We need a driverless floor robot that carries one uncured tyre at a time from the building machine to the curing press. It's for tyre plants, where people still push trolleys and too many tyres arrive marked. Reckon on 60 a year. Tyres have 14 to 20 inch beads (356 to 508 mm), are up to 650 mm across and weigh up to 20 kg. Green rubber marks easily, so touch only the beads. Hold on with at least 250 N in all, but never more than 60 N at one spot. The plants' hoists lower the tyre flat from above and lift it off again, with its upper bead 1,345 mm off the floor, give or take 5. Nothing may stand more than 80 mm above that bead. Gripping or letting go should take under 5 s. If power fails the tyre stays held, and a fitter can free it by hand.

It has to turn round inside an 800 mm circle, do 1.4 m/s, climb 10% ramps with a tyre on, and run four hours per charge. The docks are already there: three rails 36 mm apart and 20 mm high, pilot in the middle. Keep it under 125 kg empty, and let one person push it away without tools when it's dead. It works among people, so ISO 3691-4 applies, and there's talc and carbon black everywhere. Some customers will bolt their own top on the base instead, on four M8 points at 224 x 310 mm.

We're a sheet-metal and machining shop, so no steel moulds or casting dies. Two fitters put it together with ordinary hand tools.

# The design

**What the tyre and the hoist fix**

The hoist does the lifting, so the robot needs no lift axis. It needs a gripper that stands at a fixed height, slips through a 356 mm bead, then spreads and takes the upper bead from inside. At most 60 N a spot and at least 250 N in all means five contacts or more. I take six at 50 N, 300 N in all. Each then carries 20 x 9.81 / 6 = 33 N of tyre.

For floor loads and braking I reckon with 112 kg empty and 132 kg loaded, with the loaded centre of mass 0.55 m up. The mass estimate itself is 100 kg.

**Six fingers inside a 356 mm ring**

Radial slides at bead height are the obvious choice. Between folded and a 20 inch bead each jaw's face moves from 135 to 254 mm radius, which is 119 mm. With a 50 mm carriage the rail is 169 mm long, and a 178 mm radius leaves 9 mm for everything in the middle. Slides below the tyre have room, but long fingers then cantilever from short guides and tend to jam.

I use scissors. A pair of links rises from a fixed hub to a slotted block high on the finger. A single link drops from a sliding hub to a fork low on the finger. All are 310 mm between pivots and cross at their middles, so the finger stays upright and at one height. Folded, the ledges span 325 mm over their corners, about 15 mm clear all round in the smallest bead.

Each jaw is cast PA6 with rounded edges. Its ledge lies about 1,344 mm above the floor, with an upright face above it that bears in the bead. With 50 N at the jaw, the pair of links sees about 60 N x 155 mm = 9.3 N m at its middle holes, some 12 MPa. A hand pulling a finger sideways is far worse: I estimate 195 MPa for 150 N at either end, still to be tested. So the links are aluminium 7075, 20 x 6 for the pair and 20 x 10 for the single one.

**Pulling from below**

A motor on top would break the 80 mm limit. It goes in a box under the gripper, and a 25 mm tube inside the 40 mm mast pulls the sliding hub.

With links of 310 mm, slider force is total grip x height / spread of the link. At 14 inch that is 300 x 295 / 96 = 920 N, and at 20 inch 300 x 258 / 172 = 450 N. A 100 W motor gives 0.32 N m x 10 x 0.9 = 2.9 N m. On a Tr16x4 screw at 35% efficiency that is nearly 1,600 N, of which I count on 1,500 N. At 300 rpm the slider moves 20 mm/s, so its full 77 mm takes 3.9 s. A ball screw would need less motor, but then only the motor's brake would hold the tyre without power. This one locks itself.

The screw runs in two 7200 bearings. The motor plate is placed only by M8 screws in 9 mm holes, which let it shift by 0.5 mm, and play in the spacers' threads adds a little. An Oldham coupling good for 1.5 mm keeps that off the bearings. A coil under the mast's cap pushes the hub down and takes up play.

**Turning in 800 mm**

With the driven axle 200 mm behind the middle, the front corners would sweep more than 1,000 mm. I put two driven wheels on the centre line and a castor near each corner. The bumper's corners are then 354 mm from the turning centre. The mast stands 20 mm ahead of the axle, so a 650 mm tyre reaches 345 mm.

Each wheel has a 200 W motor on a 20:1 right-angle gearbox: 0.637 x 20 x 0.85 = 10.8 N m, or 108 N on a 200 mm wheel. A 10% ramp asks 132 x 9.81 x 0.10 = 129 N from both. At 150 rpm the speed is 1.57 m/s.

**Six wheels on an uneven floor**

Six wheels on a stiff frame would leave the driven ones hanging. Each drive module therefore slides on two 16 mm rods under springs, with 15 mm of droop and 5 mm of rise. Springs and own weight put 198 N on each wheel.

At a ramp's foot, castors 416 mm apart ask for 416 / 4 x 0.10 = 10.4 mm of droop. At the crest the same amount upward is not there: the wheels meet their buffers and the robot rolls over on them, at creep speed. That stays open: the short rise also props a leaning robot, so either another prop must allow 10.4 mm, or the buyer must agree to creep speed, which isn't answered yet. On its buffers each wheel carries 650 N, and the outer 6005 bearing 650 x 62 / 24 = 1.7 kN.

The brakes give 2 x 0.5 x 20 / 0.1 = 200 N, or 200 / 0.85 = 235 N with the gears' friction. At 0.55 m that is 129 N m, and the rear castors lift at 900 N x 0.184 m = 165 N m. The drives are held to 240 N, or 132 N m. At the estimated 100 kg the castors already lift at (1,177 - 396) x 0.184 = 144 N m. That is under a tenth more, so mass and height must be measured before the drives' limit stands. Brakes of 0.6 N m would pass the 144 with 155 N m. Weaker ones stop it later: from 1.57 m/s down the ramp, without power and with the gears' friction left out, in 163 J / (200 - 129) N = 2.3 m. That takes a friction of 200 / 396 = 0.51 under the driven wheels. On talc they may slide and the stop grow longer, so it has to be measured there. The scanner's field is set for the longest stop, at least 2.3 m, plus the way it rolls before the brakes close.

**Power, dock and people**

A closed 25.6 V, 40 Ah pack stands on the plate that carries the rear castors. Three sprung pads hang 15 mm above the floor. The dock's rails pass under the bumper at 25 mm and lift the pads by 5 mm, which presses each with 28 N. The pilot rail closes the charging contactor, so the pads are dead elsewhere.

A safety scanner looks out through a slot at the front. Nothing watches the rear, so reversing and turning on the spot are held to 0.3 m/s. That could still pin someone against a wall, and a second scanner behind would leave both sides unseen. So two must stand at opposite corners and see all round; room for one beside the battery has to be found. There are three stop buttons. The electric cables to the drive modules pass split seals in the shelf and hang free for the 20 mm of travel. One plugged harness joins base and box, and no cable reaches the fingers.

**A frame of plates and posts**

At 60 a year without moulds, the frame is laser-cut plate on hexagon posts: a 5 mm steel floor plate, two 8 mm castor bridges, and an aluminium shelf and deck. Each post is tight before the next plate goes on. The deck's four M8 threads stand at 224 x 310 mm, and steel bosses carry the load past the plastic cover. The covers are vacuum-formed ABS. Those that are screwed on have 8 mm holes for M5 screws, so that the frame's errors don't strain them. In the box, plates and posts carry the load. The hood's 2 mm top is clamped between two of the plates, and the 2 mm walls stay out of the load path. Against dust, the scissors run without grease and the pull rod has a wiper.

**Assembly and service**

Floor plate, bridges and castors come first, then the drive modules from above, battery, control shelf, deck and covers. The actuator is built on the bench and lowered into the box. The gripper is built on its own plate, lowered over the pull rod onto two dowels, and cross-pinned.

The rear panel comes off its magnets by hand. Behind it are the battery, a charging socket and two pull knobs that open the wheel brakes. A knob left out keeps the panel from going back on. To free a tyre, a fitter holds the gripper's brake lever and turns the motor with a 6 mm hexagon key: 0.4 mm of slider a turn, about 28 turns for a 14 inch tyre.

**Check against the brief**

- Beads of 14 to 20 inch, 20 kg: met; the jaws' faces open to 572 mm, and the tyre bends a single link by 33 N x 86 mm = 2.8 N m, some 5 MPa.
- 250 N in all, 60 N a spot: to be tested. Rated motor force and the coil's 150 N would together give about 90 N a jaw at 14 inch, so the drive limits the screw's pull by the slider's height: to 920 - 150 = 770 N at 14 inch, and to 450 - 100 = 350 N at 20 inch, where the coil gives 100 N. How far the screw's friction shifts the grip has to be measured. With the tyre's 33 N, 50 N already makes 60 N at a jaw, so the pull must be set lower, with a load cell in the pull rod to keep the grip above 250 N.
- Only beads touched: to be tested with real tyres, narrow ones above all, since the jaws flare outward below the ledge and meet the lower bead first if it lies less than about 185 mm under the upper one. The buyer has to name the least spacing, and the jaws must be slimmed to suit.
- Bead height: 1,344 mm as drawn, within 1,340 to 1,350; what castor wear and tolerances take of the 4 mm below has to be worked out. Above the bead: met, 53 mm of 80.
- Under 5 s: met, 3.9 s.
- Held without power, freed by hand: met by the self-locking screw, whose 35% is under the 50% limit, and the key.
- 800 mm circle: met, 708 mm.
- 1.4 m/s: met, 1.57 m/s.
- 10% ramp: motor force met, 216 N against 129 N. Grip is to be tested on talc: with 396 N on the driven wheels it takes a friction of 0.33, or 0.36 with ballast up to 125 kg, and 0.51 for the stop without power in 2.3 m; if talc gives less, the wheel springs must press harder, and ballast and a larger base must make up for the load that this takes off the castors. The crest, only at creep speed, stays open.
- Four hours: to be tested; 1,024 Wh allows 256 W on average.
- M8 pattern: met.
- Dock: the pitch and the pilot's place fit. Running onto the rails is to be tested. The cone on which a pad rides up begins at a 5 mm flat and ends 1.6 mm above their top. From a 10 mm flat it would end only 0.2 mm above, and worn castors use that up.
- Under 125 kg: to be weighed; the estimate is 100 kg, and the 112 kg that I reckon loads with would pass too.
- Pushed by one person without tools: releases provided, effort to be tested.
- ISO 3691-4: missed so far, and to be assessed once that is mended. Nothing watches the sides and the rear, a side push high up lifts the castors, and the scissors are unguarded. The motor may move them only where a fence or light curtain keeps hands out and tells the robot so over a safe link. Each machine and press then needs both.
- Dust: to be tested, but first the control gear needs a closed housing, as the base is open round its wheels and carbon black conducts.
- Two fitters, hand tools: not shown. Bushes, dowels and clinch nuts must be pressed in beforehand, and the lifts worked out.

The main weakness is a side push high up. Empty, the inner castors lift at 705 N x 0.154 m / 1.385 m = 78 N at the jaws' tips, and less with the castors turned inward. At about 4 degrees the outer drive wheel props the robot, up to an estimated 150 N. At 100 kg both forces are over a tenth lower. That is the price of a base only 540 mm wide; the 800 mm circle would allow a slightly larger one. So the base must grow as far as the circle lets, with castors and drive wheels further out, and take low ballast, within the 125 kg, if a leaning person still tips it. At 125 kg the ramp asks 145 x 9.81 x 0.10 = 142 N, of brakes and treads alike, and a stop down it without power takes 179 J / (200 - 142) N = 3.1 m.

The model below has neither the larger base, nor the corner scanners, nor the safe link to the fencing. These three and the open points above hold up its release.

design.py (build123d, millimetres) builds the pieces and their assembly, and ends with product, the parts list, where each made piece names the folder of its shop programs. Its other words: bodies: what moves as one, the first standing still; joins: how the copies of a body hold; joints: a tree, each at 0 in the pose drawn; stops: copies that meet at the end of a range; loops: pins that close a linkage; couples: gears, screws, belts and cables; rolls: how it runs on the floor; springs: their two ends; cables: drawn only; order: each copy with the way it comes from, and how far; show: about six seconds of the product at work; along: threaded on before the wire is fixed; carries: the load of its use; yearly: how many are made in a year; spec: the ratings, loads, sizes and flows of such a product; drives: what moves each axis; tools: tool points with their payload. Part 1 of 5:

FILE: design.py
"""Tyre-carrying mobile robot: a two-wheel courier base, an actuator box and a six-finger scissor chuck. It drives toward +y."""

import functools
import math

from build123d import *


PITCH = {3: 0.5, 4: 0.7, 5: 0.8, 6: 1, 8: 1.25, 10: 1.5}  # metric coarse
CLEAR = {3: 3.4, 4: 4.5, 5: 5.5, 6: 6.6, 8: 9, 10: 11}  # ISO 273 medium
LEAD_IN, PIN_LEAD_IN = 0.5, 0.3

# Shell: four arcs in plan, drawn in toward the top
SHELL_ROWS = [(56, 252, 215, 263, 316, 8), (250, 243, 206, 254, 307, 17), (440, 222, 186, 234, 286, 28)]  # z, half width, corner x, corner y, half length, corner radius
SHELL_WALL = 3  # as formed
SHELL_BOTTOM, SHELL_TOP = SHELL_ROWS[0][0], 447
ROOF_FLAT, ROOF_SLOPE = 232, 18  # radius of the level top, and its fall beyond
BAND_X, BAND_SLOPE = 160, 8  # bevel along each side of the top
ROOF_BLEND, EDGE_BLEND = 60, 8
SEAM = 1.6  # gap between two panels
VISOR_Y, VISOR_BOTTOM, VISOR_TOP = 166, 91, 366
SLOT_Y, SLOT_BOTTOM, SLOT_TOP, SLOT_R = 200, 141, 184, 6  # the scanner looks through this slot
WINDOW_W, WINDOW_H, WINDOW_Z = 62, 48, 226  # its display shows in this window
WAIST_SLOPE = 5.5  # the top cover's lower edge rises toward the rear
DOOR_X, DOOR_FLARE = 151, 3.6  # half width of the rear panel at its foot; it widens upward
DOOR_TOP_UP, DOOR_NOTCH_UP, DOOR_NOTCH_W = 83, 28, 4  # its upper edge and the slits in its seams, from the middle of the strip
DOOR_GRIP, DOOR_RELIEF, DOOR_GRIP_R = (-124, 15), (-95, 4), 6.5  # finger notch in its foot and the low cut beside it: x of the end, and height
GROOVE_W, GROOVE_DEPTH = 2, 0.8  # seam lines
DOOR_GROOVE_UP, ROOF_GROOVE_X, ROOF_GROOVE_L = 38, 140, 344  # one across the rear panel, and one along each side of the box
FACET_Y, FACET_TILT = -280, 8  # flat of the rear panel, at the strip's height
RECESS_Y, RECESS_X, RECESS_BOTTOM, RECESS_TOP = -279, 102, 122, 278  # floor of the rear recess
RECESS_SIDE, RECESS_SILL, RECESS_CORNER, RECESS_BLEND = 50, 55, 10, 6  # slopes of its walls; radii of its corners and its rim
SPEAKER_Y, SPEAKER_Z, SPEAKER_D, SPEAKER_THREAD, SPEAKER_DEPTH = 88, 402, 54, 40, 22

# Control strip
STRIP_W, STRIP_H, STRIP_Z, STRIP_T, STRIP_R, STRIP_SUNK = 236, 48, 325, 3, 2.5, 0.5  # it is fast to the frame, and shows in a window of the rear panel
STRIP_BRACKET_T, STRIP_SCREW_X, STRIP_SCREW_Y = 2, 90, -245
MAIN_SWITCH_X, KEY_X, STOP_X = -99, -72, 90
BUTTON_XS = [-48 + 24 * k for k in range(5)]
LARGE_SWITCH, SMALL_SWITCH, SWITCH_PLAY = 22, 16, 0.3  # panel holes to IEC 60947-5-1
LARGE_DEPTH, SMALL_DEPTH = 42, 28  # behind the panel
LEGEND_D, LEGEND_T = 60, 1  # disc behind each stop button of the box

# Floor plate and bumper
FLOOR_Z, FLOOR_T = 30, 5
FLOOR_TOP = FLOOR_Z + FLOOR_T
BUMPER_PLAN = (270, 230, 270, 331, 12)
BUMPER_BOTTOM, BUMPER_H, BUMPER_W, BUMPER_LIP, BUMPER_BEVEL, BUMPER_GAP = 25, 30, 28, 5, 6, 5
RIM_INSET = 17  # line of the bumper screws and the light strips
BUMPER_SCREW_YS, BUMPER_SCREW_XS = (30, 105), (30, 205)
LIGHT_L, LIGHT_W, LIGHT_H, LIGHT_X, LIGHT_Y = 130, 10, 6, 120, 180
LEAD_HOLE, LEAD_INSET, LEAD_ALONG, LEAD_RUN = 16, 27, 60, 24  # where the lead of each strip goes up through the floor plate
GROMMET_BORE, GROMMET_LIP, GROMMET_LIP_T, GROMMET_BARB = 12, 2.5, 2, 0.7
DISTRIBUTOR_Y, CLIP_XS, CLIP_Y, FEEDER_X, FEEDER_CLIP_YS = 215, (90, 170), 127, 18, (-20, 140)  # the leads run along the floor plate in clips
CLIP_BORE, CLIP_W, CLIP_T, CLIP_SCREW, CLIP_END = 3, 10, 1.2, 9.5, 14.5
CLIP_Z = FLOOR_TOP + CLIP_T + CLIP_BORE / 2

# Panel brackets: height of the screw, and where along the wall each one stands
BRACKET_T, BRACKET_W, BRACKET_TIP, BRACKET_TOE, BRACKET_PITCH = 5, 28, 9, 7, 14  # two screws in each foot keep it square
PANEL_HOLE = 8  # a flanged M5 screw floats 1.5 every way in it: between two screws the frame strays by 1.9 at worst, and 20 K adds 0.6
MAGNET_D, MAGNET_T = 15, 3  # four of them hold the rear panel
LOW_Z, VISOR_LOW_Z, HIGH_Z, REAR_HIGH_Z = 75, 110, 350, 385
PANEL_FRONT_Y, PANEL_LOW_Y, PANEL_HIGH_Y, VISOR_SCREW_Y = 148, -236, -208, 182
END_BRACKET_X, DOOR_HANGER_X = 112, 145
SEAM_BRACKET_Y, SEAM_SCREW_PITCH = (PANEL_FRONT_Y + VISOR_SCREW_Y) / 2, 34.5  # one bracket holds both a side panel and the end of the chin

# Castors and frame
CASTOR_X, CASTOR_Y, CASTOR_OPENING = 154, 208, 130  # as far into the corners as the shell lets them swivel
CASTOR_D, CASTOR_W, CASTOR_H, CASTOR_TRAIL = 75, 25, 100, 24
CASTOR_PLATE, CASTOR_HOLES = (67, 77, 2.5), (51.5, 61.5)
BRIDGE_T, BRIDGE_WINDOW = 8, (190, 64)
BRIDGE_OUTLINE = [(180, 98, 14), (180, 140, 20), (221, 168, 10), (208, 248, 14), (75, 276, 20)]  # right half: x, y, radius
BRIDGE_TOP = CASTOR_H + BRIDGE_T
POST_FLATS, POST_THREAD, POST_STUD, POST_X, POST_Y = 19, 24, 22, 165, 112
STUD_THREAD, STUD_RELIEF = 19, (6.2, 2.5)
PILLAR_X, PILLAR_Y = 60, 262
SHELF_Z, SHELF_T, SHELF_W, SHELF_L = 292, 6, 360, 400
SHELF_TOP = SHELF_Z + SHELF_T
SHELF_WINDOWS, SHELF_WINDOW = [(85, 103, 0), (-85, 103, 180), (0, -80, 0)], (90, 24)  # x, y and turn of each; their size
DRIVE_SEAL = [(-12, 6), (0, 3), (12, 4), (24, 4), (-24, 3)]  # place and diameter of each cable that a seal grips
REAR_SEAL = [(-22, 5), (10, 3), (-10, 3), (22, 5), (0, 3), (-34, 6)]
DECK_Z, DECK_T, DECK_INSET = 402, 12, 8
DECK_TOP = DECK_Z + DECK_T

# Drive modules; sizes along the axle count outward from the carrier's inner face
WHEEL_D, WHEEL_W, TRACK, RIM_D, WHEEL_WEB, WHEEL_RIM = 200, 40, 430, 170, 12, 8  # the track is as wide as the shell allows
WHEEL_SLOT = (WHEEL_W + 10, 186)  # in the floor plate
AXLE_Z = WHEEL_D / 2
WHEEL_SCREW_R, WHEEL_HOLE_D, WHEEL_HOLE_R = 23, 24, 56
WHEEL_SPIGOT, WHEEL_SPIGOT_L = 30, 4  # so short that the wheel comes off within its slot in the floor plate
CARRIER_X, CARRIER_T, CARRIER_L, CARRIER_H = 147, 40, 170, 90
WHEEL_SEAT = TRACK / 2 - WHEEL_W / 2 - CARRIER_X
WHEEL_BEARING = (25, 47, 12)  # 6005
CIRCLIP = (23.9, 30, 1.2)  # DIN 471, 25 x 1.2: groove, outside, thickness
ADAPTER_D, ADAPTER_T, ADAPTER_SCREW_R = 86, 10, 36
ROD_D, ROD_Y, ROD_TOP = 16, 62, 200
ROD_SEAT, ROD_SEAT_H = ROD_D + 0.03, 2.5  # each end of a ground rod stands in a bored seat
BALL_BUSH = (ROD_D, 26, 68)  # LME16L
BUSH_SCREW_Y, BUSH_WASHER = ROD_Y - 18, (5.3, 15, 1)  # an ISO 7093 washer keeps each bush in its seat
SPRING_POCKET, SPRING_PLATE_T = 4, 8
WHEEL_TRAVEL = (-15, 5)  # far down, for the foot of a ramp; little up, so that the outer wheel soon props a robot that leans
WHEEL_SPRING = {"wire": 2.5, "outer": 28, "active_coils": 9, "free_length": 83, "fitted_length": ROD_TOP - AXLE_Z - CARRIER_H / 2 + SPRING_POCKET}
BUFFER_D = 30
MOTOR_TILT = 45

# Right-angle gear motors, size 60: 40 pilot, 14 shaft, four M5 on a 52 circle
GEAR_SIZE, GEAR_PILOT, GEAR_SCREW_R, GEAR_SHAFT, GEAR_SHAFT_L, GEAR_KEY = 60, 40, 26, 14, 35, 5
GEAR_DROP, GEAR_NECK = 55, 50  # from the output face to the motor's axis; from the output axis to the motor's face
WHEEL_MOTOR_L, GRIP_MOTOR_L, BRAKE_L, ENCODER_L, ROTOR_SHAFT = 95, 65, 30, 20, 11
WHEEL_RATIO, GRIP_RATIO = 20, 10
BRAKE_LEVER, BRAKE_WIRE, PLUG_PITCH = 62, 55, 14  # from the axis to the end of a release lever, and to its Bowden wire

# Battery, charging contacts and scanner
BATTERY, BATTERY_Y, BATTERY_PLAY = (232, 156, 160), -178, 0.5
BATTERY_SOCKET, BATTERY_PLUG_H = (-48, 110), 36  # y and z on the pack's right end
TRAY_T, TRAY_H, STRAP_W, STRAP_Y, STRAP_SCREW_X = 2, 45, 60, -155, 132
BATTERY_PAD, STRAP_GAP = (220, 50, 4.5), 3  # the strap squeezes the foam by a third
BATTERY_Z = BRIDGE_TOP + TRAY_T
STRAP_TOP = BATTERY_Z + BATTERY[2] + STRAP_GAP + TRAY_T
LUG_BARRELS, LUG_L, LUG_T = (8, 8, 5), 26, 2  # cable lugs of the plus, minus and pilot contacts
CONTACT_Y, CONTACT_PITCH, CONTACT_BLOCK, CONTACT_SCREW_X, CONTACT_POCKET = 60, 36, (140, 44, 35), 62, (17, 5)
CONTACT_XS = (CONTACT_PITCH, -CONTACT_PITCH, 0)  # plus, minus, pilot
CONTACT_Z, CONTACT_TRAVEL = 15, 7  # the dock's rails, 20 high, pass under the bumper and the lights, and push the pads up by 5
CONTACT_D, CONTACT_H, CONTACT_FLAT, CONTACT_RAMP = 28, 8, 5, 30  # a pad rides up on its cone, which ends 1.6 above the rails, for worn castors
CONTACT_SHANK, CONTACT_PLAY, CONTACT_SPIGOT, CONTACT_STUD = 10, 0.1, 13, 19
CONTACT_SEAT, CONTACT_TOP = FLOOR_TOP + CONTACT_POCKET[1], FLOOR_TOP + CONTACT_BLOCK[2]
CONTACT_SPRING = {"wire": 1.2, "outer": 16, "active_coils": 3, "free_length": 25, "fitted_length": CONTACT_SEAT - CONTACT_Z - CONTACT_H}  # 17 N at rest, 28 N on the dock
CONTACT_NUT = (8, 13, 6.8)  # ISO 4032; the lug lies between two, so that no plastic is in its clamp
SCANNER_Y, SCANNER_Z, SCANNER_SIZE, SCANNER_HOOD_H = 185, 185, (102, 105, 92), 60
SCANNER_SCREW_X, SCANNER_SCREW_ZS, SCANNER_FOOT_Y, SCANNER_BRACKET_T, BAFFLE_X, BAFFLE_Z = 25, (205, 255), 155, 2, 200, 195

# Service bracket behind the rear panel, with the brake releases and the socket for a hand charger
SERVICE_X, SERVICE_Y, SERVICE_W, SERVICE_T, SERVICE_SCREW_YS = -140, -245, 40, 3, (-188, -140)
RELEASE_ZS, RELEASE_THREAD, RELEASE_DEPTH = (222, 186), 12, 30  # right and left wheel; a knob that is pulled out keeps the panel from going on
CHARGE_SOCKET_Z = 260

# Control gear: length, width and height of each case, and its place on the shelf
EAR, EAR_T, PLUG_H = 12, 3, 8
CASES = {"Computer": (150, 76, 46), "Radio": (50, 50, 24), "Converter": (50, 56, 34), "Servo drive": (96, 68, 30), "Gyro": (24, 30, 18), "Safety controller": (96, 68, 56),
         "Terminal block": (64, 36, 30), "Contactor": (44, 44, 52), "Fuse holder": (56, 28, 24), "Drive fuses": (64, 30, 26), "Brake resistor": (76, 30, 16), "Stabiliser": (76, 50, 30), "Light distributor": (60, 30, 18)}
SHELF_PLACES = [("Computer", 0, 157), ("Radio", -135, 165), ("Converter", 135, 165), ("Servo drive", 105, 52), ("Servo drive", -105, 52), ("Gyro", 0, 52), ("Safety controller", -112, -45),
                ("Terminal block", 0, -40), ("Contactor", 0, -165), ("Fuse holder", 100, -165), ("Drive fuses", 100, -118), ("Brake resistor", -100, -165), ("Stabiliser", -100, -115), ("Contactor", 0, 7)]
BOARD_SIZE, BOARD_HOLES, BOARD_AT, BOARD_RISE = (100, 80, 1.6), (90, 70), (115, -45), 10
HEADERS = {"supply": (-28, -33), "bus": (-8, -33), "sounders": (14, -33), "front lights": (30, 33), "rear lights": (12, 33), "buttons": (-18, 33)}  # on the board
SOCKET_Y, SOCKET_SIZE, SOCKET_H, MODULE_PLUG_H = -132, (50, 24), 40, 60  # harness connector between the deck and the box

# Box; its sizes count from the mast's axis
MAST_Y = 20
BOX_W, BOX_L, BOX_BOTTOM, BOX_TOP, BOX_WALL, BOX_FLANGE = 266, 368, 472, 808, 2, 25
FOOT_X, FOOT_Y, FOOT_D, FOOT_FLANGE = 112, 155, 22, 30
BOSS_FLATS, BOSS_SPIGOT, BOSS_STUD, FOOT_GAP, FOOT_RECESS, FOOT_SEAL_T = 27, 16, 12, 2, 3, 3  # the feet stand clear of the cover, and squeeze a foam ring by a third
FOOT_Z = SHELL_TOP + FOOT_GAP
BOX_FLOOR_Z, BOX_PLATE_T = 486, 12
BOX_FLOOR_TOP = BOX_FLOOR_Z + BOX_PLATE_T
BOX_LIP = 20  # stiffens each side wall behind its stop button
FOOT_WASHER, CLINCH_NUT = (8.4, 21, 4), (5.4, 7.9, 2)  # DIN 7349; self-clinching M4: hole, body, height
BOX_POST_X, BOX_POST_Y, HEAD_PLATE = 85, 130, (208, 300)
END_SCREW_X, END_SCREW_ZS, SIDE_SCREW_Y, BOX_STOP_Z = 120, (506, 782), 138, 766
HOOD_TOP, HOOD_SLOPE = 834, 50
HEAD_PLATE_Z = HOOD_TOP - BOX_WALL - BOX_PLATE_T
REFLECTOR, REFLECTOR_T, REFLECTOR_NOTCH, REFLECTOR_Y, REFLECTOR_ZS, FRONT_REFLECTOR_Z = 100, 3, 6, 120, (570, 752), 624
TYRE_SENSOR_X, SENSOR_D, SENSOR_TAIL = -50, 12, 20
SENSOR_AIM = 15  # from upright, at the lower sidewall of the tyre
LOWER_PLATE, LOWER_SCREWS = (202, 290, 12), (110, 244)
SENSOR_NOTCH, EDGE_SCREW_YS = (22, 5), (-95, -45)  # in its rear edge; screws that blank the spare threads in its sides
UPPER_PLATE, UPPER_SCREWS = (194, 206, 15), (154, 168)
UPPER_PLATE_Z = HOOD_TOP + LOWER_PLATE[2]
FLANGE_Z = UPPER_PLATE_Z + UPPER_PLATE[2]
WASHER_D, WASHER_T = 34, 5
DOWEL_D, DOWEL_L, DOWEL_X, DOWEL_SLIP = 8, 40, 68, 8.2  # two dowels put the mast's axis on the pull rod's
GRIP_DRIVE_AT = (-84, -20)

# Screw actuator in the box
MOTOR_PLATE_Z, MOTOR_PLATE = 585, (120, 70, 8)
CRANK_Z, CRANK_KEY, CRANK_HOLE = MOTOR_PLATE_Z - GEAR_DROP, 6, 12  # a hexagon key turns the rotor through a plugged hole in the front wall
LEVER_Y, LEVER_SLOT = GEAR_NECK + GRIP_MOTOR_L + BRAKE_L / 2, (36, 18)  # the brake's lever hangs through the floor, where a finger reaches it under the front wall
BLOCK_Z, BLOCK = 648, (120, 72, 24)
BLOCK_TOP, SPACER_STUD = BLOCK_Z + BLOCK[2], 38
SCREW_BEARING, SCREW_COLLAR = (10, 30, 9), (16, 5)  # 7200, between two collars
BEARING_CAP, BEARING_CAP_SCREWS = (54, 54, 3), (40, 40)
COUPLING_Z, COUPLING_D, COUPLING_L, COUPLING_HUB_L = 596, 38, 46, 17  # Oldham: it takes up the motor plate's shift and tilt
COUPLING_TONGUE, COUPLING_BORE = (8, 6), 20  # width and height; the shafts' ends stand free in the bore of the disc and the tongues
COUPLING_FLOAT, COUPLING_PLAY = 0.5, 0.06  # end float of the disc; sliding fit of its slots and of the keyways
COUPLING_CLAMP_L, COUPLING_SLIT, COUPLING_SCREW_AT = 11, 1, (12.5, -5)  # each hub's slit ring, and the seat of its M4 screw
COUPLING_KEYWAYS = (2.3, 1)  # depths to DIN 6885, for the gearbox's key and the screw's
SCREW_D, SCREW_LEAD, SCREW_END, SCREW_BOTTOM, SCREW_TOP = 16, 4, 8, 622, 800  # Tr16x4; its journal lies within the 11.5 core
SCREW_KEY, SCREW_NUT = 2, (18, 6)
NUT_D, NUT_L, NUT_FLANGE, NUT_FLANGE_T, NUT_SCREW_R = 28, 22, 48, 10, 19
CARRIAGE_Z, CARRIAGE, GUIDE_X = 695, (120, 50, 40), 45
CARRIAGE_TOP = CARRIAGE_Z + CARRIAGE[2]
GUIDE_BUSH = (ROD_D, 18, 20)
PULL_ROD_D, PULL_ROD_BORE, PULL_ROD_Z, PULL_ROD_FLATS, PULL_ROD_SEAT = 25, 18, 719, 21, 25.5
ROD_KEY, ROD_KEY_SCREWS, ROD_KEY_PLAY = (54, 46, 6), (40, 32), 0.5  # the key is plate as rolled and cut; the mast's spring holds the rod down on it
WIPER = (PULL_ROD_D, 33, 5)
SWITCH_BAR, SWITCH_BAR_SCREWS, LIMIT_NOSE, LIMIT_SET = (36, 168, 6), 22, 10, 3  # each switch is set in a slot, up or down by LIMIT_SET
FLAG_RISE, FLAG_REACH = 28, 6  # a steel screw head on the carriage passes each switch at 2 mm, and trips it from so far off its axis

# Mast
FLANGE_D, FLANGE_T, FLANGE_SCREW_R, FLANGE_SPIGOT, FLANGE_BORE = 180, 16, 77, 70, 30
HUB_Z = FLANGE_Z + FLANGE_T
HUB_D, HUB_SHOULDER, LUG_W, LUG_R, LUG_ROOT = 114, 968, 20, 12, 4.5
HUB_GROOVE_ZS, HUB_GROOVE_D = (4, 6), 112  # a line round its foot
HUB_RECESS, HUB_RECESS_H, HUB_SCREW_R = 72, 18, 46  # the recess takes the socket of the mast's nut
MAST_D, MAST_TOP = 40, 1378
MAST_GROUND = MAST_D - 0.06  # f7 once it is chromed
MAST_KEY, MAST_KEY_DEPTHS, MAST_KEY_Z, MAST_NUT, FINE_PITCH = (20, 4), (2.5, 1.8), 925, (53, 11), 1.5  # key to DIN 6885, with its depths in mast and hub
MAST_BORE, MAST_SEAT, MAST_THREAD, MAST_THREAD_L, MAST_BOTTOM, PLUG_THREAD, PLUG_L, PLUG_COLLAR = 28, 36, 35, 15, 882, 30, 18, 5
PLUG_KEY_R, PLUG_KEY_D = 9.5, 4  # for a pin spanner
CAP_D, CAP_BOTTOM, CAP_TOP, CAP_BORE = 72, 1345, 1397, 60
CAP_RECESS, CAP_HOLE_D, CAP_HOLE_RISE = (44, 1), 5, 14  # sunk field in its top; vent in its side
CAP_SEAT = MAST_TOP + PLUG_COLLAR
SLIDER_D, SLIDER_RISE, FORK_W, CROSS_PIN_RISE = 60, 42, 26, 18
SLIDER_BUSH = (MAST_D, 44, 20)
SPRING_SPIGOT, SPRING_SPIGOT_H, CROSS_PIN_BORE, SLOT_PLAY = 47, 3, 5, 0.3
GRIP_RANGE, GRIP_FOLDED = (-3, 74), 72  # the slider rises to fold the fingers; folded, the corners of their ledges span 325, in a 356 bead
GRIP_TRIPS = (GRIP_RANGE[0] + 1, GRIP_RANGE[1] - 1)  # the limit switches trip beyond the working stroke, and before the stops
LIMIT_ZS = [CARRIAGE_Z + FLAG_RISE + trip + side * FLAG_REACH for trip, side in zip(GRIP_TRIPS, (-1, 1))]

# Scissors: sizes count outward and upward from a finger's lower pivot
FINGERS = 6
FINGER_ANGLES = [360 / FINGERS * k - 90 for k in range(FINGERS)]
PIVOT_Z, HUB_PIVOT_R, FINGER_PIVOT_R = 985, 46, 250
LINK_L, LINK_W, OUTER_LINK_T, INNER_LINK_T = 310, 20, 6, 10
LINK_ANGLE = math.degrees(math.acos((FINGER_PIVOT_R - HUB_PIVOT_R) / LINK_L))
LINK_RISE = LINK_L * math.sin(math.radians(LINK_ANGLE))
SLIDER_Z = PIVOT_Z + LINK_RISE
HUB_TOP = PIVOT_Z + LUG_R
PIN_D, PIN_PLAY, PIN_HEAD, PIN_HEAD_H, PIN_TIP, BUSH_D = 8, 0.03, 12, 2, 1.5, 10
SIDE_PLAY, PAIR_PLAY = 0.4, 0.6  # each side of the inner link in its forks, and beside each outer link: the links keep the faces of rolled plate to EN 485-3
SPACER_D, SPACER_SPIGOT, SPACER_BORE, FORK_MOUTH = 16, 11, PIN_D + 0.1, 1
LINK_HOLE_XS, OUTER_LINK_HOLES, INNER_LINK_HOLES = (-LINK_L / 2, 0, LINK_L / 2), (BUSH_D, PIN_D, PIN_D), (BUSH_D, SPACER_SPIGOT, BUSH_D)  # inner end, middle, outer end
E_CLIP = (6, 12, 0.7)  # DIN 6799: groove, outside, thickness
PAIR_HALF = LUG_W / 2 + PAIR_PLAY + OUTER_LINK_T
BAR_X, BAR_T, BAR_W, BAR_BOTTOM, BAR_TOP = 14, 8, 46, -108, 320
BAR_HOLE_D, BAR_HOLE_ZS = 26, (-75, -32, 75, 132, 190)
JAW_X, JAW_W, JAW_T, JAW_EDGE = BAR_X + BAR_T, 48, 10, 3
JAW_OUTLINE = [(0, -115, 3.5), (JAW_T, -115, 3.5), (JAW_T, 110, 200), (16, 205, 200), (40, 342, 10), (40, 356, 5), (14, 361, 8), (13, 388, 10), (7, 400, 4), (-9, 400, 4), (-10, 364, 4), (0, 354, 8)]  # out, up, radius
JAW_SCREW_Y, JAW_SCREW_ZS, JAW_TOP_SCREW_Y, JAW_TOP_SCREW_Z = 16, (-100, 32), 17, 310
GUIDE_NOSE, GUIDE_BOTTOM, GUIDE_TOP, GUIDE_SLOT_ZS, GUIDE_SCREW_ZS = 12, 218, 345, (227, 308), (245, 290)
GUIDE_HOLE_D, GUIDE_HOLE_AT, GUIDE_ROOT = 8, (12, 334), 4.5  # in its head, which reaches over the bar
CLEVIS_H, CLEVIS_SCREW_Y, CLEVIS_SCREW_Z = 30, 9, 9
MAST_SPRING = {"wire": 3.5, "outer": 56, "active_coils": 7.5, "free_length": 170, "fitted_length": round(CAP_SEAT - SLIDER_Z - SLIDER_RISE, 1)}

UP = (Align.CENTER, Align.CENTER, Align.MIN)
DOWN = (Align.CENTER, Align.CENTER, Align.MAX)


# ---------------------------------------------------------------- features and patterns
def sin(angle):
    return math.sin(math.radians(angle))


def cos(angle):
    return math.cos(math.radians(angle))


def tan(angle):
    return math.tan(math.radians(angle))


def four(x, y):
    return [(x, y), (-x, y), (-x, -y), (x, -y)]


def grid(pitches):
    return four(pitches[0] / 2, pitches[1] / 2)


def circle_of(radius, count, start=0):
    return [(radius * cos(start + 360 * k / count), radius * sin(start + 360 * k / count)) for k in range(count)]


def facing(at, normal):
    """A place whose z axis points along normal."""
    return Plane(at, z_dir=normal).location


def rounded(corners):
    """A polygon through corners (x, y, radius)."""
    with BuildSketch() as outline:
        Polygon(*[corner[:2] for corner in corners], align=None)
        for x, y, radius in corners:
            if radius:
                fillet(outline.vertices().sort_by_distance((x, y, 0))[0], radius)
    return outline.sketch


def turned(profile, edge=LEAD_IN):
    """A half section (radius, z), run anticlockwise, revolved about z with its square outside corners broken."""
    with BuildPart() as body:
        with BuildSketch(Plane.XZ) as section:
            Polygon(*profile, align=None)
            for before, here, after in zip(profile[-1:] + profile, profile, profile[1:] + profile[:1]):
                into, out = Vector(here) - Vector(before), Vector(after) - Vector(here)
                if edge and here[0] > 0 and into.normalized().cross(out.normalized()).Z > 0.999 and min(into.length, out.length) > 2 * edge + 0.2:
                    chamfer(section.vertices().sort_by_distance((*here, 0))[0], edge)
        revolve(axis=Axis.Z)
    return body.part


def ring(bore, outside, length, edge=LEAD_IN):
    return turned([(bore / 2, 0), (outside / 2, 0), (outside / 2, length), (bore / 2, length)], edge)


def tapped(d, depth):
    """A blind thread at each place: its depth, then three pitches of tap drill and the drill's point."""
    core, floor = (d - PITCH[d]) / 2, depth + 3 * PITCH[d]
    add(turned([(0, -floor - core * tan(31)), (core, -floor), (core, -depth), (d / 2, -depth), (d / 2, 0), (0, 0)], 0), mode=Mode.SUBTRACT)


def drilled(d, depth, mouth=0):
    """A plain hole at each place, countersunk at 90 degrees to the diameter mouth."""
    top = [(d / 2, (d - mouth) / 2), (mouth / 2, 0)] if mouth else [(d / 2, 0)]
    add(turned([(0, -depth), (d / 2, -depth), *top, (0, 0)], 0), mode=Mode.SUBTRACT)


def countersunk(d, depth):
    """The seat of an ISO 10642 screw."""
    drilled(CLEAR[d], depth, round(2.24 * d, 2))


def seat(d, depth):
    """A reamed or bored hole with its lead-in."""
    drilled(d, depth, d + 2 * LEAD_IN)


def pin_hole(d, length):
    """A reamed hole right through from each place, with a lead-in at both mouths."""
    wall, mouth = d / 2, d / 2 + PIN_LEAD_IN
    add(turned([(0, -length), (mouth, -length), (wall, PIN_LEAD_IN - length), (wall, -PIN_LEAD_IN), (mouth, 0), (0, 0)], 0), mode=Mode.SUBTRACT)


def bent_section(line, thickness):
    """The section of a sheet along its middle line; the inner radius of each bend is one thickness."""
    points = [Vector(p) for p in line]
    ways = [(b - a).normalized() for a, b in zip(points, points[1:])]
    sides = []
    for side in (1, -1):
        corners = []
        for point, into, out in zip(points, ways[:1] + ways, ways + ways[-1:]):
            corner = point + Vector(0, 0, side).cross(into + out) * (thickness / 2 / (1 + into.dot(out)))
            turn = side * into.cross(out).Z
            corners.append((corner.X, corner.Y, 0 if abs(turn) < 1e-6 else thickness * (1 if turn > 0 else 2)))
        sides.append(corners)
    return rounded(sides[1] + sides[0][::-1])


# ---------------------------------------------------------------- the skin of the base
def shell_row(z):
    """The shell's plan at any height, on a parabola through the three rows."""
    levels = [row[0] for row in SHELL_ROWS]
    weights = [math.prod((z - b) / (a - b) for b in levels if b != a) for a in levels]
    return [sum(w * row[k] for w, row in zip(weights, SHELL_ROWS)) for k in range(1, 6)]


def plan_radii(row):
    """Radii of the side arcs and of the end arcs."""
    side, corner_x, corner_y, end, _ = row
    return [(chord**2 + rise**2) / (2 * rise) for chord, rise in ((corner_y, side - corner_x), (corner_x, end - corner_y))]


def plan(row, inset=0):
    """Four arcs with rounded corners, drawn in by inset."""
    side, _, _, end, radius = row
    side_r, end_r = plan_radii(row)
    a, b = side - side_r, end - end_r
    apart = math.hypot(a, b)
    along = ((side_r - inset) ** 2 - (end_r - inset) ** 2 + apart**2) / (2 * apart)
    across = math.sqrt((side_r - inset) ** 2 - along**2)
    x, y = a - (a * along + b * across) / apart, (b * along - a * across) / apart
    with BuildSketch() as outline:
        with BuildLine():
            for turn in (1, -1):
                ThreePointArc((turn * x, -turn * y), (turn * (side - inset), 0), (turn * x, turn * y))
                ThreePointArc((turn * x, turn * y), (0, turn * (end - inset)), (-turn * x, turn * y))
        make_face()
        fillet(outline.vertices(), radius - inset if radius - inset > 3 else 6)
    return outline.sketch


def on_plan(row, wall, along, inset=0):
    """x, y and the outward heading of a point on the "right", "left", "front" or "rear" arc of a plan."""
    side_r, end_r = plan_radii(row)
    radius, crown = (side_r, row[0]) if wall in ("right", "left") else (end_r, row[3])
    turn = math.degrees(math.asin(along / (radius - inset)))
    out = crown - radius + (radius - inset) * cos(turn)
    return {"right": (out, along, turn), "left": (-out, along, 180 - turn), "front": (along, out, 90 - turn), "rear": (along, -out, turn - 90)}[wall]


def wall_lean(wall, along, z):
    """Degrees by which the shell leans inward there."""
    (x0, y0, heading), (x1, y1, _) = (on_plan(shell_row(z + step), wall, along) for step in (-0.5, 0.5))
    return math.degrees(math.atan((x0 - x1) * cos(heading) + (y0 - y1) * sin(heading)))


def on_wall(wall, along, z, inset=0):
    """A place on the shell with z square to it."""
    x, y, heading = on_plan(shell_row(z), wall, along, SHELL_WALL)
    return Pos(x, y, z) * Rot(0, 0, heading) * Rot(0, 90 - wall_lean(wall, along, z), 0) * Pos(0, 0, SHELL_WALL - inset)


def facet_plane():
    """The flat of the rear panel: x to the right, y up the slope, z out of the panel."""
    return Plane((0, FACET_Y, STRIP_Z), (1, 0, 0), (0, -cos(FACET_TILT), sin(FACET_TILT)))


def waist_plane():
    """The seam under the top cover."""
    return Plane((0, VISOR_Y, VISOR_TOP), (1, 0, 0), (0, sin(WAIST_SLOPE), cos(WAIST_SLOPE)))


def door_plane(side):
    """The seam beside the rear panel; z points away from the middle."""
    return Plane((side * DOOR_X, 0, SHELL_BOTTOM), (0, 1, 0), (side * cos(DOOR_FLARE), 0, -sin(DOOR_FLARE)))


@functools.cache
def skin(inset):
    """The body of the base: its outside at inset 0, its inside at SHELL_WALL."""
    top, knee, far = SHELL_TOP - inset, ROOF_FLAT - inset * tan(ROOF_SLOPE / 2), 400
    with BuildPart() as body:
        loft([Pos(0, 0, z) * plan(shell_row(z), inset) for z in (40, 145, 250, 355, 460)])
        with BuildSketch(Plane.XZ):
            add(rounded([(0, 0, 0), (far, 0, 0), (far, top - (far - knee) * tan(ROOF_SLOPE), 0), (knee, top, ROOF_BLEND - inset), (0, top, 0)]))
        revolve(axis=Axis.Z, mode=Mode.INTERSECT)
        for side in (1, -1):
            split(bisect_by=Plane((side * BAND_X, 0, SHELL_TOP), z_dir=(side * sin(BAND_SLOPE), 0, cos(BAND_SLOPE))).offset(-inset), keep=Keep.BOTTOM)
        split(bisect_by=facet_plane().offset(-inset), keep=Keep.BOTTOM)
        roof_edges = [e for f in body.faces() if f.normal_at(0.5, 0.5).Z > 0.7 for e in f.edges()]
        fillet([e for e in roof_edges if sum(e.is_same(other) for other in roof_edges) == 1], EDGE_BLEND - inset)
    return body.part


def recess(inset):
    """The sunk field of the rear panel, with sloping walls."""
    with BuildPart() as field:
        for depth in (0, 50):
            side, sill = (depth * tan(slope) + inset * tan((90 - slope) / 2) for slope in (RECESS_SIDE, RECESS_SILL))
            with BuildSketch(Plane.XZ.offset(depth - RECESS_Y - inset)):
                with Locations((0, (RECESS_TOP + side + RECESS_BOTTOM - sill) / 2)):
                    Rectangle(2 * (RECESS_X + side), RECESS_TOP + side - RECESS_BOTTOM + sill)
        loft(ruled=True)
        fillet(field.edges().group_by(Axis.Y)[1], RECESS_CORNER + inset)
    return field.part


def recessed_skin(inset):
    with BuildPart() as body:
        add(skin(inset))
        add(recess(inset), mode=Mode.SUBTRACT)
        rim = [e for e in body.edges(Select.LAST) if e.center().Z < STRIP_Z - STRIP_H / 2 and skin(inset).shell().distance_to(e @ 0.5) < 0.01]
        fillet(rim, RECESS_BLEND - inset)
    return body.part


@functools.cache
def shell():
    """The whole wall that the panels are cut from."""
    with BuildPart() as wall:
        add(skin(0))
        add(skin(SHELL_WALL), mode=Mode.SUBTRACT)
        split(bisect_by=Plane.XY.offset(SHELL_BOTTOM))
    return wall.part


# ---------------------------------------------------------------- places that several pieces share
BRACKETS = {  # wall, place along it, height of the screw; the first of a kind sets its bend
    "Low bracket": [(wall, side * END_BRACKET_X, LOW_Z) for wall in ("front", "rear") for side in (1, -1)],
    "Seam bracket": [(wall, SEAM_BRACKET_Y, LOW_Z) for wall in ("right", "left")],
    "Visor bracket": [(wall, VISOR_SCREW_Y, VISOR_LOW_Z) for wall in ("right", "left")],
    "Corner hanger": [(wall, PANEL_LOW_Y, LOW_Z) for wall in ("right", "left")],
    "Long hanger": [(wall, y, HIGH_Z) for wall in ("right", "left") for y in (PANEL_FRONT_Y, VISOR_SCREW_Y)] + [("rear", side * DOOR_HANGER_X, HIGH_Z) for side in (1, -1)],
    "Short hanger": [(wall, PANEL_HIGH_Y, REAR_HIGH_Z) for wall in ("right", "left")],
}
BRACKET_FEET = {  # height of the foot's outer face, and from the panel in to its screw
    "Low bracket": (FLOOR_TOP, 15), "Seam bracket": (FLOOR_TOP, 15), "Visor bracket": (CASTOR_H - BRACKET_T, 22), "Corner hanger": (CASTOR_H, 18), "Long hanger": (DECK_Z, 28), "Short hanger": (DECK_Z, 22)}
SIDE_SPOTS = [(PANEL_FRONT_Y, LOW_Z), (PANEL_LOW_Y, LOW_Z), (PANEL_FRONT_Y, HIGH_Z), (PANEL_HIGH_Y, REAR_HIGH_Z)]
VISOR_SPOTS = [(VISOR_SCREW_Y, VISOR_LOW_Z), (VISOR_SCREW_Y, HIGH_Z)]
CHIN_SCREWS = [on_wall(wall, VISOR_SCREW_Y, LOW_Z) for wall in ("right", "left")]  # heads in the colour of the shell
BUMPER_SCREWS = [on_plan(BUMPER_PLAN, wall, y, RIM_INSET)[:2] for wall in ("right", "left") for y in BUMPER_SCREW_YS] + [
    on_plan(BUMPER_PLAN, "front", side * x, RIM_INSET)[:2] for side in (1, -1) for x in BUMPER_SCREW_XS]
RIM_SCREWS = BUMPER_SCREWS + [(-x, -y) for x, y in BUMPER_SCREWS]
LIGHT_SPOTS = [on_plan(BUMPER_PLAN, wall, side * along, RIM_INSET) for wall, along in (("right", LIGHT_Y), ("front", LIGHT_X), ("left", LIGHT_Y), ("rear", LIGHT_X)) for side in (1, -1)]
LIGHTS = [Pos(x, y, FLOOR_Z) * Rot(0, 0, heading) for x, y, heading in LIGHT_SPOTS]
LIGHT_LEADS = [light * Pos(-LEAD_INSET, way * LEAD_ALONG) for light, way in zip(LIGHTS, (-1, 1, 1, -1, 1, -1, -1, 1))]
DISTRIBUTORS = [Rot(0, 0, turn) * Pos(0, DISTRIBUTOR_Y, FLOOR_TOP) for turn in (0, 180)]
CLIPS = [Pos(x, y, FLOOR_TOP) * Rot(0, 0, math.copysign(90, y)) for along in CLIP_XS for x, y in four(along, CLIP_Y)] + [Pos(FEEDER_X, y, FLOOR_TOP) for y in FEEDER_CLIP_YS]
CLIP_SCREWS = [tuple((clip * Pos(CLIP_SCREW, 0)).position)[:2] for clip in CLIPS]
STRIP_SCREWS = [(side * STRIP_SCREW_X, STRIP_SCREW_Y) for side in (1, -1)]
SERVICE_SCREWS = [(SERVICE_X, y) for y in SERVICE_SCREW_YS]
*RELEASES, CHARGE_SOCKET = [facing((SERVICE_X, SERVICE_Y, z), (0, -1, 0)) for z in (*RELEASE_ZS, CHARGE_SOCKET_Z)]
EDGE_SCREWS = [facing((side * LOWER_PLATE[0] / 2, y, LOWER_PLATE[2] / 2), (side, 0, 0)) for side in (1, -1) for y in EDGE_SCREW_YS]
DOWELS = [(side * DOWEL_X, 0) for side in (1, -1)]
ROD_X = CARRIER_X + CARRIER_T / 2
ADAPTER_SCREWS = circle_of(ADAPTER_SCREW_R, 4)[1:]  # none over the motor, where no driver reaches
FEET = [(x, MAST_Y + y) for x, y in four(FOOT_X, FOOT_Y)]
STRIP_HOLES = [(MAIN_SWITCH_X, LARGE_SWITCH), (KEY_X, SMALL_SWITCH), *[(x, SMALL_SWITCH) for x in BUTTON_XS], (STOP_X, LARGE_SWITCH)]
JAW_SCREWS = [(side * JAW_SCREW_Y, z) for z in JAW_SCREW_ZS for side in (1, -1)]
JAW_TOP_SCREWS = [(side * JAW_TOP_SCREW_Y, JAW_TOP_SCREW_Z) for side in (1, -1)]
CLEVIS_SCREWS = [(side * CLEVIS_SCREW_Y, side * CLEVIS_SCREW_Z) for side in (1, -1)]
GUIDE_SCREWS = [(0, z) for z in GUIDE_SCREW_ZS]


def bracket_places(kind):
    """A bracket is screwed to the floor plate, a castor bridge or the deck, a hair inside the panel or its magnet."""
    foot, places = BRACKET_FEET[kind][0], []
    for wall, along, z in BRACKETS[kind]:
        hair = {"front": 0.3, "rear": MAGNET_T + 0.2}.get(wall, 0.35 if kind == "Seam bracket" else 0.14)
        x, y, heading = on_plan(shell_row(z), wall, along, SHELL_WALL + hair)
        places.append(Pos(x, y, foot) * Rot(0, 0, heading) * Rot(0 if z > foot else 180, 0, 0))
    return places


def bracket_leg(kind):
    """Height and lean of the leg that lies against the panel."""
    (wall, along, z), foot = BRACKETS[kind][0], BRACKET_FEET[kind][0]
    sense = 1 if z > foot else -1
    return abs(z - foot), round(sense * wall_lean(wall, along, (z + max(foot, SHELL_BOTTOM)) / 2), 1)


def bracket_face(kind):
    """The screw's place on the leg's outer face, on the bracket; y runs up the leg."""
    height, lean = bracket_leg(kind)
    return Plane((0, 0, height), (0, 1, 0), (cos(lean), 0, sin(lean))).location


def bracket_screws(*kinds):
    return [tuple((place * Pos(-BRACKET_FEET[kind][1], side * BRACKET_PITCH / 2)).position)[:2] for kind in kinds for place in bracket_places(kind) for side in (1, -1)]


def ears(name, x=0, y=0):
    """The two screws of a case."""
    return [(x + side * (CASES[name][0] + EAR) / 2, y) for side in (1, -1)]


def hood_slope(side_half):
    """A place half way down a slope of the hood, in the section through it: distance out, and z."""
    return side_half - (HOOD_TOP - BOX_TOP) / 2 / tan(HOOD_SLOPE), (HOOD_TOP + BOX_TOP) / 2


def tyre_sensor_place():
    out, z = hood_slope(BOX_L / 2)
    return Pos(TYRE_SENSOR_X, -out, z) * Rot(HOOD_SLOPE, 0, 0)


# ---------------------------------------------------------------- panels, vacuum formed and routed
def make_top_cover():
    with BuildPart() as cover:
        add(shell())
        split(bisect_by=Plane.XY.offset(VISOR_TOP + SEAM / 2))
        split(bisect_by=waist_plane().offset(SEAM / 2))
        with Locations(*[(x, y, SHELL_TOP) for x, y in FEET]):
            Hole((BOSS_SPIGOT + 2) / 2, 10)
        with BuildSketch(Plane.XY.offset(SHELL_TOP)):
            with Locations((0, SOCKET_Y)):
                RectangleRounded(SOCKET_SIZE[0] + 6, SOCKET_SIZE[1] + 6, 6)
        extrude(amount=10, both=True, mode=Mode.SUBTRACT)
        with Locations(*[on_wall(wall, SPEAKER_Y, SPEAKER_Z) for wall in ("right", "left")]):
            Hole((SPEAKER_THREAD + 1) / 2, 10)
        with BuildSketch(Plane.XY.offset(SHELL_TOP)):
            with GridLocations(2 * ROOF_GROOVE_X, 0, 2, 1):
                SlotCenterToCenter(ROOF_GROOVE_L, GROOVE_W, rotation=90)
        extrude(amount=GROOVE_DEPTH, both=True, mode=Mode.SUBTRACT)
    return cover.part


@functools.cache
def make_right_panel():
    with BuildPart() as panel:
        add(shell())
        split(bisect_by=door_plane(1).offset(SEAM / 2))
        split(bisect_by=Plane.XZ.offset(SEAM / 2 - VISOR_Y))
        split(bisect_by=waist_plane().offset(-SEAM / 2), keep=Keep.BOTTOM)
        with Locations(*[on_wall("right", y, z) for y, z in SIDE_SPOTS]):
            Hole(PANEL_HOLE / 2, 6)
    return panel.part


def make_left_panel():
    with BuildPart() as panel:
        add(mirror(make_right_panel(), about=Plane.YZ, mode=Mode.PRIVATE))
    return panel.part


def door_outline():
    """The rear panel as seen square to its flat, from the middle of the strip; it runs on past the panel's foot."""
    half = lambda up, notch=0: (DOOR_X + (up + STRIP_Z - SHELL_BOTTOM) * tan(DOOR_FLARE) - SEAM / 2 - notch, up, 0)
    below, grip, relief = FLOOR_Z - STRIP_Z, *[SHELL_BOTTOM + height - STRIP_Z for _, height in (DOOR_GRIP, DOOR_RELIEF)]
    seam = [half(DOOR_NOTCH_UP), half(DOOR_NOTCH_UP + 5 * DOOR_NOTCH_W, DOOR_NOTCH_W), half(DOOR_TOP_UP, DOOR_NOTCH_W)]
    notch = [(-half(grip)[0], grip, 0), (DOOR_GRIP[0], grip, DOOR_GRIP_R), (DOOR_GRIP[0], relief, 0), (DOOR_RELIEF[0], relief, DOOR_GRIP_R), (DOOR_RELIEF[0], below, 0)]
    return rounded([half(below)] + seam + [(-x, up, 0) for x, up, _ in seam[::-1]] + notch)


def strip_window():
    with BuildSketch() as window:
        RectangleRounded(STRIP_W + SEAM, STRIP_H + SEAM, STRIP_R + SEAM / 2)
    return window.sketch


def make_rear_panel():
    with BuildPart() as panel:
        add(recessed_skin(0))
        add(recessed_skin(SHELL_WALL), mode=Mode.SUBTRACT)
        with BuildSketch(facet_plane()):
            add(door_outline())
            add(strip_window(), mode=Mode.SUBTRACT)
        extrude(amount=100, both=True, mode=Mode.INTERSECT)
        split(bisect_by=Plane.XY.offset(SHELL_BOTTOM))
        with Locations(facet_plane().location * Pos(0, DOOR_GROOVE_UP)):
            Box(2 * DOOR_X, GROOVE_W, 2 * GROOVE_DEPTH, mode=Mode.SUBTRACT)
    return panel.part


def front_band(bottom, top):
    with BuildPart() as band:
        add(shell())
        split(bisect_by=Plane.XZ.offset(-VISOR_Y - SEAM / 2), keep=Keep.BOTTOM)
        split(bisect_by=Plane.XY.offset(bottom))
        split(bisect_by=Plane.XY.offset(top), keep=Keep.BOTTOM)
    return band.part

def make_visor():
    with BuildPart() as visor:
        add(front_band(VISOR_BOTTOM + SEAM / 2, VISOR_TOP - SEAM / 2))
        with BuildSketch(Plane.YZ):
            with Locations((SLOT_Y, SLOT_BOTTOM)):
                RectangleRounded(200, SLOT_TOP - SLOT_BOTTOM, SLOT_R, align=Align.MIN)
        extrude(amount=300, both=True, mode=Mode.SUBTRACT)
        with BuildSketch(Plane.XZ):
            with Locations((0, WINDOW_Z)):
                RectangleRounded(WINDOW_W, WINDOW_H, SLOT_R)
        extrude(amount=-400, mode=Mode.SUBTRACT)
        with Locations(*[on_wall(wall, y, z) for wall in ("right", "left") for y, z in VISOR_SPOTS]):
            Hole(PANEL_HOLE / 2, 6)
    return visor.part


def make_chin():
    """Screwed at both ends, and bonded to the two brackets at the front."""
    with BuildPart() as chin:
        add(front_band(SHELL_BOTTOM, VISOR_BOTTOM - SEAM / 2))
        with Locations(*CHIN_SCREWS):
            Hole(PANEL_HOLE / 2, 6)
    return chin.part


def make_control_strip():
    with BuildPart() as strip:
        with BuildSketch():
            RectangleRounded(STRIP_W, STRIP_H, STRIP_R)
            for x, d in STRIP_HOLES:
                with Locations((x, 0)):
                    Circle((d + SWITCH_PLAY) / 2, mode=Mode.SUBTRACT)
        extrude(amount=STRIP_T)
    return strip.part


def make_strip_bracket():
    """Hangs under the deck and carries the strip with its switches"""
    leg, level = facet_plane().offset(-STRIP_SUNK - STRIP_T - STRIP_BRACKET_T / 2), DECK_Z - STRIP_BRACKET_T / 2
    foot = leg.from_local_coords((0, -STRIP_H / 2, 0))
    with BuildPart() as angle:
        with BuildSketch(Plane.YZ):
            add(bent_section([(foot.Y, foot.Z), (foot.Y + (level - foot.Z) * tan(FACET_TILT), level), (STRIP_SCREW_Y + 12, level)], STRIP_BRACKET_T))
        extrude(amount=STRIP_W / 2, both=True)
        for x, d in STRIP_HOLES:
            with Locations(leg.location * Pos(x, 0)):
                Hole((d + SWITCH_PLAY) / 2, STRIP_BRACKET_T)
        with Locations(*[(x, y, level) for x, y in STRIP_SCREWS]):
            Hole(CLEAR[5] / 2, STRIP_BRACKET_T)
    return angle.part


def bracket(kind, pitch=0):
    """An angle with a tapped foot and a tapped leg that lies against the panel. pitch: the leg has a cross head with two threads so far apart"""
    (height, lean), half, inward = bracket_leg(kind), BRACKET_T / 2, BRACKET_FEET[kind][1]
    leg = lambda level: (-half / cos(lean) + (height - level) * tan(lean), level)
    with BuildPart() as angle:
        with BuildSketch(Plane.XZ):
            add(bent_section([(-inward - BRACKET_TOE, half), leg(half), leg(height + BRACKET_TIP)], BRACKET_T))
        extrude(amount=max(BRACKET_W / 2, pitch / 2 + BRACKET_TOE), both=True)
        if pitch:
            with BuildSketch(Plane(bracket_face(kind))):
                with Locations(*[(side * BRACKET_W, -BRACKET_TIP) for side in (1, -1)]):
                    RectangleRounded(BRACKET_W, 2 * height, 3, align=(Align.CENTER, Align.MAX))
            extrude(amount=height, both=True, mode=Mode.SUBTRACT)
        with Locations((-inward, 0, BRACKET_T)), GridLocations(0, BRACKET_PITCH, 1, 2):
            drilled(5, BRACKET_T)
        with Locations(bracket_face(kind)), GridLocations(pitch, 0, 2 if pitch else 1, 1):
            drilled(5, BRACKET_T)
    return angle.part


def make_low_bracket():
    return bracket("Low bracket")


def make_seam_bracket():
    return bracket("Seam bracket", SEAM_SCREW_PITCH)


def make_visor_bracket():
    return bracket("Visor bracket")


def make_corner_hanger():
    return bracket("Corner hanger")


def make_long_hanger():
    return bracket("Long hanger")


def make_short_hanger():
    return bracket("Short hanger")


def make_bumper():
    """The front half; the rear half is the same piece turned round."""
    with BuildPart() as bumper:
        extrude(plan(BUMPER_PLAN), amount=BUMPER_H)
        chamfer(bumper.edges().group_by(Axis.Z)[-1], BUMPER_BEVEL)
        with BuildSketch() as opening:
            add(plan(BUMPER_PLAN, BUMPER_W))
            with Locations(*four(CASTOR_X, CASTOR_Y)):  # room for the castors
                Circle(CASTOR_OPENING / 2)
            with Locations((TRACK / 2, 0), (-TRACK / 2, 0)):  # room for the drive wheels
                RectangleRounded(WHEEL_SLOT[0], WHEEL_D, 6.5)
            for wall, along, z in BRACKETS["Low bracket"] + BRACKETS["Seam bracket"]:  # room for the panel brackets
                x, y, heading = on_plan(shell_row(z), wall, along)
                with Locations(Pos(x, y) * Rot(0, 0, heading), Rot(0, 0, 180) * Pos(x, y) * Rot(0, 0, heading)):
                    RectangleRounded(30, BRACKET_W + 8, 6.5, align=(Align.MAX, Align.CENTER))
        extrude(opening.sketch, amount=BUMPER_H, mode=Mode.SUBTRACT)
        extrude(plan(BUMPER_PLAN, BUMPER_LIP), amount=FLOOR_TOP - BUMPER_BOTTOM, mode=Mode.SUBTRACT)
        split(bisect_by=Plane.XZ.offset(-BUMPER_GAP / 2), keep=Keep.BOTTOM)
        with Locations(*[facing((x, y, FLOOR_TOP - BUMPER_BOTTOM), (0, 0, -1)) for x, y in BUMPER_SCREWS]):
            tapped(5, 12)
    return bumper.part


# ---------------------------------------------------------------- frame
def make_floor_plate():
    with BuildPart() as plate:
        with BuildSketch():
            add(plan(BUMPER_PLAN, BUMPER_LIP + 0.6))
            with Locations(*four(CASTOR_X, CASTOR_Y)):
                Circle(CASTOR_OPENING / 2, mode=Mode.SUBTRACT)
            with Locations((TRACK / 2, 0), (-TRACK / 2, 0)):
                RectangleRounded(*WHEEL_SLOT, 8, mode=Mode.SUBTRACT)
            with Locations((0, CONTACT_Y)):
                SlotCenterToCenter(2 * CONTACT_PITCH, CONTACT_D + 6, mode=Mode.SUBTRACT)
        extrude(amount=FLOOR_T)
        with Locations(*four(POST_X, POST_Y), *four(PILLAR_X, PILLAR_Y), *four(ROD_X, ROD_Y)):
            Hole(CLEAR[8] / 2)
        with Locations(*[(x, y, FLOOR_T) for x, y in four(ROD_X, ROD_Y)]):
            seat(ROD_SEAT, ROD_SEAT_H)
        with Locations(*RIM_SCREWS, *bracket_screws("Low bracket", "Seam bracket")):
            Hole(CLEAR[5] / 2)
        with Locations(*[(lead.position.X, lead.position.Y) for lead in LIGHT_LEADS]):
            Hole(LEAD_HOLE / 2)
        with Locations((ROD_X, 0), (-ROD_X, 0)):  # M8, rebound buffers
            Hole(8 / 2)
        with Locations((CONTACT_SCREW_X, CONTACT_Y), (-CONTACT_SCREW_X, CONTACT_Y)):  # M5
            Hole(5 / 2)
        with Locations(*CLIP_SCREWS, *ears("Light distributor", 0, DISTRIBUTOR_Y), *ears("Light distributor", 0, -DISTRIBUTOR_Y)):  # M4
            Hole(4 / 2)
    return plate.part


def make_castor_bridge():
    """Carries two castors and two panel brackets; the scanner stands on the front one, the battery on the rear one."""
    with BuildPart() as bridge:
        with BuildSketch():
            add(rounded(BRIDGE_OUTLINE + [(-x, y, r) for x, y, r in BRIDGE_OUTLINE[::-1]]))
            with Locations((0, CASTOR_Y)):
                RectangleRounded(*BRIDGE_WINDOW, 15, mode=Mode.SUBTRACT)
        extrude(amount=BRIDGE_T)
        with Locations(*[(x, abs(y)) for x, y in bracket_screws("Visor bracket", "Corner hanger")]):
            Hole(CLEAR[5] / 2)
        for side in (1, -1):
            with Locations((side * POST_X, POST_Y)):
                Hole(CLEAR[8] / 2)
            with Locations((side * PILLAR_X, PILLAR_Y, BRIDGE_T)):
                countersunk(8, BRIDGE_T)
            with Locations(*[(side * CASTOR_X + x, CASTOR_Y + y) for x, y in grid(CASTOR_HOLES)]):  # M8
                Hole(8 / 2)
            with Locations((side * STRAP_SCREW_X, -STRAP_Y), (side * SCANNER_SCREW_X, SCANNER_FOOT_Y)):  # M6
                Hole(6 / 2)
    return bridge.part


def ground_rod(length):
    """A ground shaft with M8 in both ends; it stands in a seat at each end of length."""
    with BuildPart() as bar:
        add(ring(0, ROD_D, length + 2 * ROD_SEAT_H))
        with Locations((0, 0, length + 2 * ROD_SEAT_H), facing((0, 0, 0), (0, 0, -1))):
            tapped(8, POST_THREAD)
    return bar.part


def hexagon_section(flats, length):
    """The half section of a hexagon bar over its corners, chamfered at 30 degrees."""
    face, corner = flats / 2 - LEAD_IN, flats / 2 / cos(30) + 0.1
    fall = (corner - face) * tan(30)
    return [(face, 0), (corner, fall), (corner, length - fall), (face, length)]


def post_blank(length, stud=0):
    foot = [(0, -stud), (4, -stud), (4, 0)] if stud else [(0, 0)]
    return turned(foot + hexagon_section(POST_FLATS, length) + [(0, length)], 0.8)


def hexagon_bar(flats, blank, both_ends=False):
    """What is turned from hexagon bar, with M8 in its top."""
    size = blank.bounding_box()
    with BuildPart() as bar:
        with BuildSketch(Plane.XY.offset(size.min.Z - 1)):
            RegularPolygon(flats / 2, 6, major_radius=False)
        extrude(amount=size.size.Z + 2)
        add(blank, mode=Mode.INTERSECT)
        with Locations((0, 0, round(size.max.Z, 3)), *[facing((0, 0, 0), (0, 0, -1))] * both_ends):
            tapped(8, POST_THREAD)
    return bar.part


def post(length, stud=0):
    """A spacer that is screwed fast before the next plate goes on: M8 in its top, and in its foot or on a stud there."""
    return hexagon_bar(POST_FLATS, post_blank(length, stud), not stud)


def make_pillar():
    return post(CASTOR_H - FLOOR_TOP)


def make_frame_post():
    return post(SHELF_Z - BRIDGE_TOP, POST_STUD)


def make_deck_spacer():
    return post(DECK_Z - SHELF_TOP, POST_STUD)


def make_shelf():
    with BuildPart() as shelf:
        with BuildSketch():
            RectangleRounded(SHELF_W, SHELF_L, 12)
            with Locations(*[(x, y) for x, y, _ in SHELF_WINDOWS]):
                SlotOverall(*SHELF_WINDOW, mode=Mode.SUBTRACT)
        extrude(amount=SHELF_T)
        with Locations(*four(POST_X, POST_Y)):
            Hole(CLEAR[8] / 2)
        with Locations(*[spot for case in SHELF_PLACES for spot in ears(*case)]):  # M4
            Hole(4 / 2)
        with Locations(*SERVICE_SCREWS):  # M5
            Hole(5 / 2)
        with Locations(*[(BOARD_AT[0] + x, BOARD_AT[1] + y) for x, y in grid(BOARD_HOLES)]):  # M3
            Hole(3 / 2)
    return shelf.part


def make_deck():
    with BuildPart() as deck:
        with BuildSketch():
            add(plan(shell_row(DECK_TOP), DECK_INSET))
            add(Pos(0, FACET_Y + DECK_INSET + (DECK_TOP - STRIP_Z) * tan(FACET_TILT)) * Rectangle(400, 60, align=(Align.CENTER, Align.MAX), mode=Mode.PRIVATE), mode=Mode.SUBTRACT)
            with Locations((0, 25)):
                RectangleRounded(250, 220, 30, mode=Mode.SUBTRACT)
            with Locations((0, 226), (0, -200)):
                SlotOverall(180, 50, mode=Mode.SUBTRACT)
            with Locations((215, SPEAKER_Y - 6), (-215, SPEAKER_Y - 6)):
                RectangleRounded(66, 84, 10, mode=Mode.SUBTRACT)
            with Locations((0, SOCKET_Y)):
                RectangleRounded(SOCKET_SIZE[0] - 6, SOCKET_SIZE[1] - 4, 6, mode=Mode.SUBTRACT)
        extrude(amount=DECK_T)
        with Locations(*four(POST_X, POST_Y)):
            Hole(CLEAR[8] / 2)
        with Locations(*bracket_screws("Long hanger", "Short hanger")):
            Hole(CLEAR[5] / 2)
        with Locations(*STRIP_SCREWS):  # M5
            Hole(5 / 2)
        with Locations(*FEET):  # M8, the module's four fixing points
            Hole(8 / 2)
        with Locations(*[(side * (SOCKET_SIZE[0] + EAR) / 2, SOCKET_Y) for side in (1, -1)]):  # M4
            Hole(4 / 2)
    return deck.part


def deck_boss_blank():
    neck, relief, spigot = STUD_RELIEF[0] / 2, STUD_RELIEF[1], BOSS_SPIGOT / 2 - 0.05
    shoulder, top = SHELL_TOP - SHELL_WALL - DECK_TOP, FOOT_Z + FOOT_RECESS - DECK_TOP
    return turned([(0, -BOSS_STUD), (4, -BOSS_STUD), (4, -relief), (neck, -relief), (neck, 0), *hexagon_section(BOSS_FLATS, shoulder), (spigot, shoulder), (spigot, top), (0, top)])
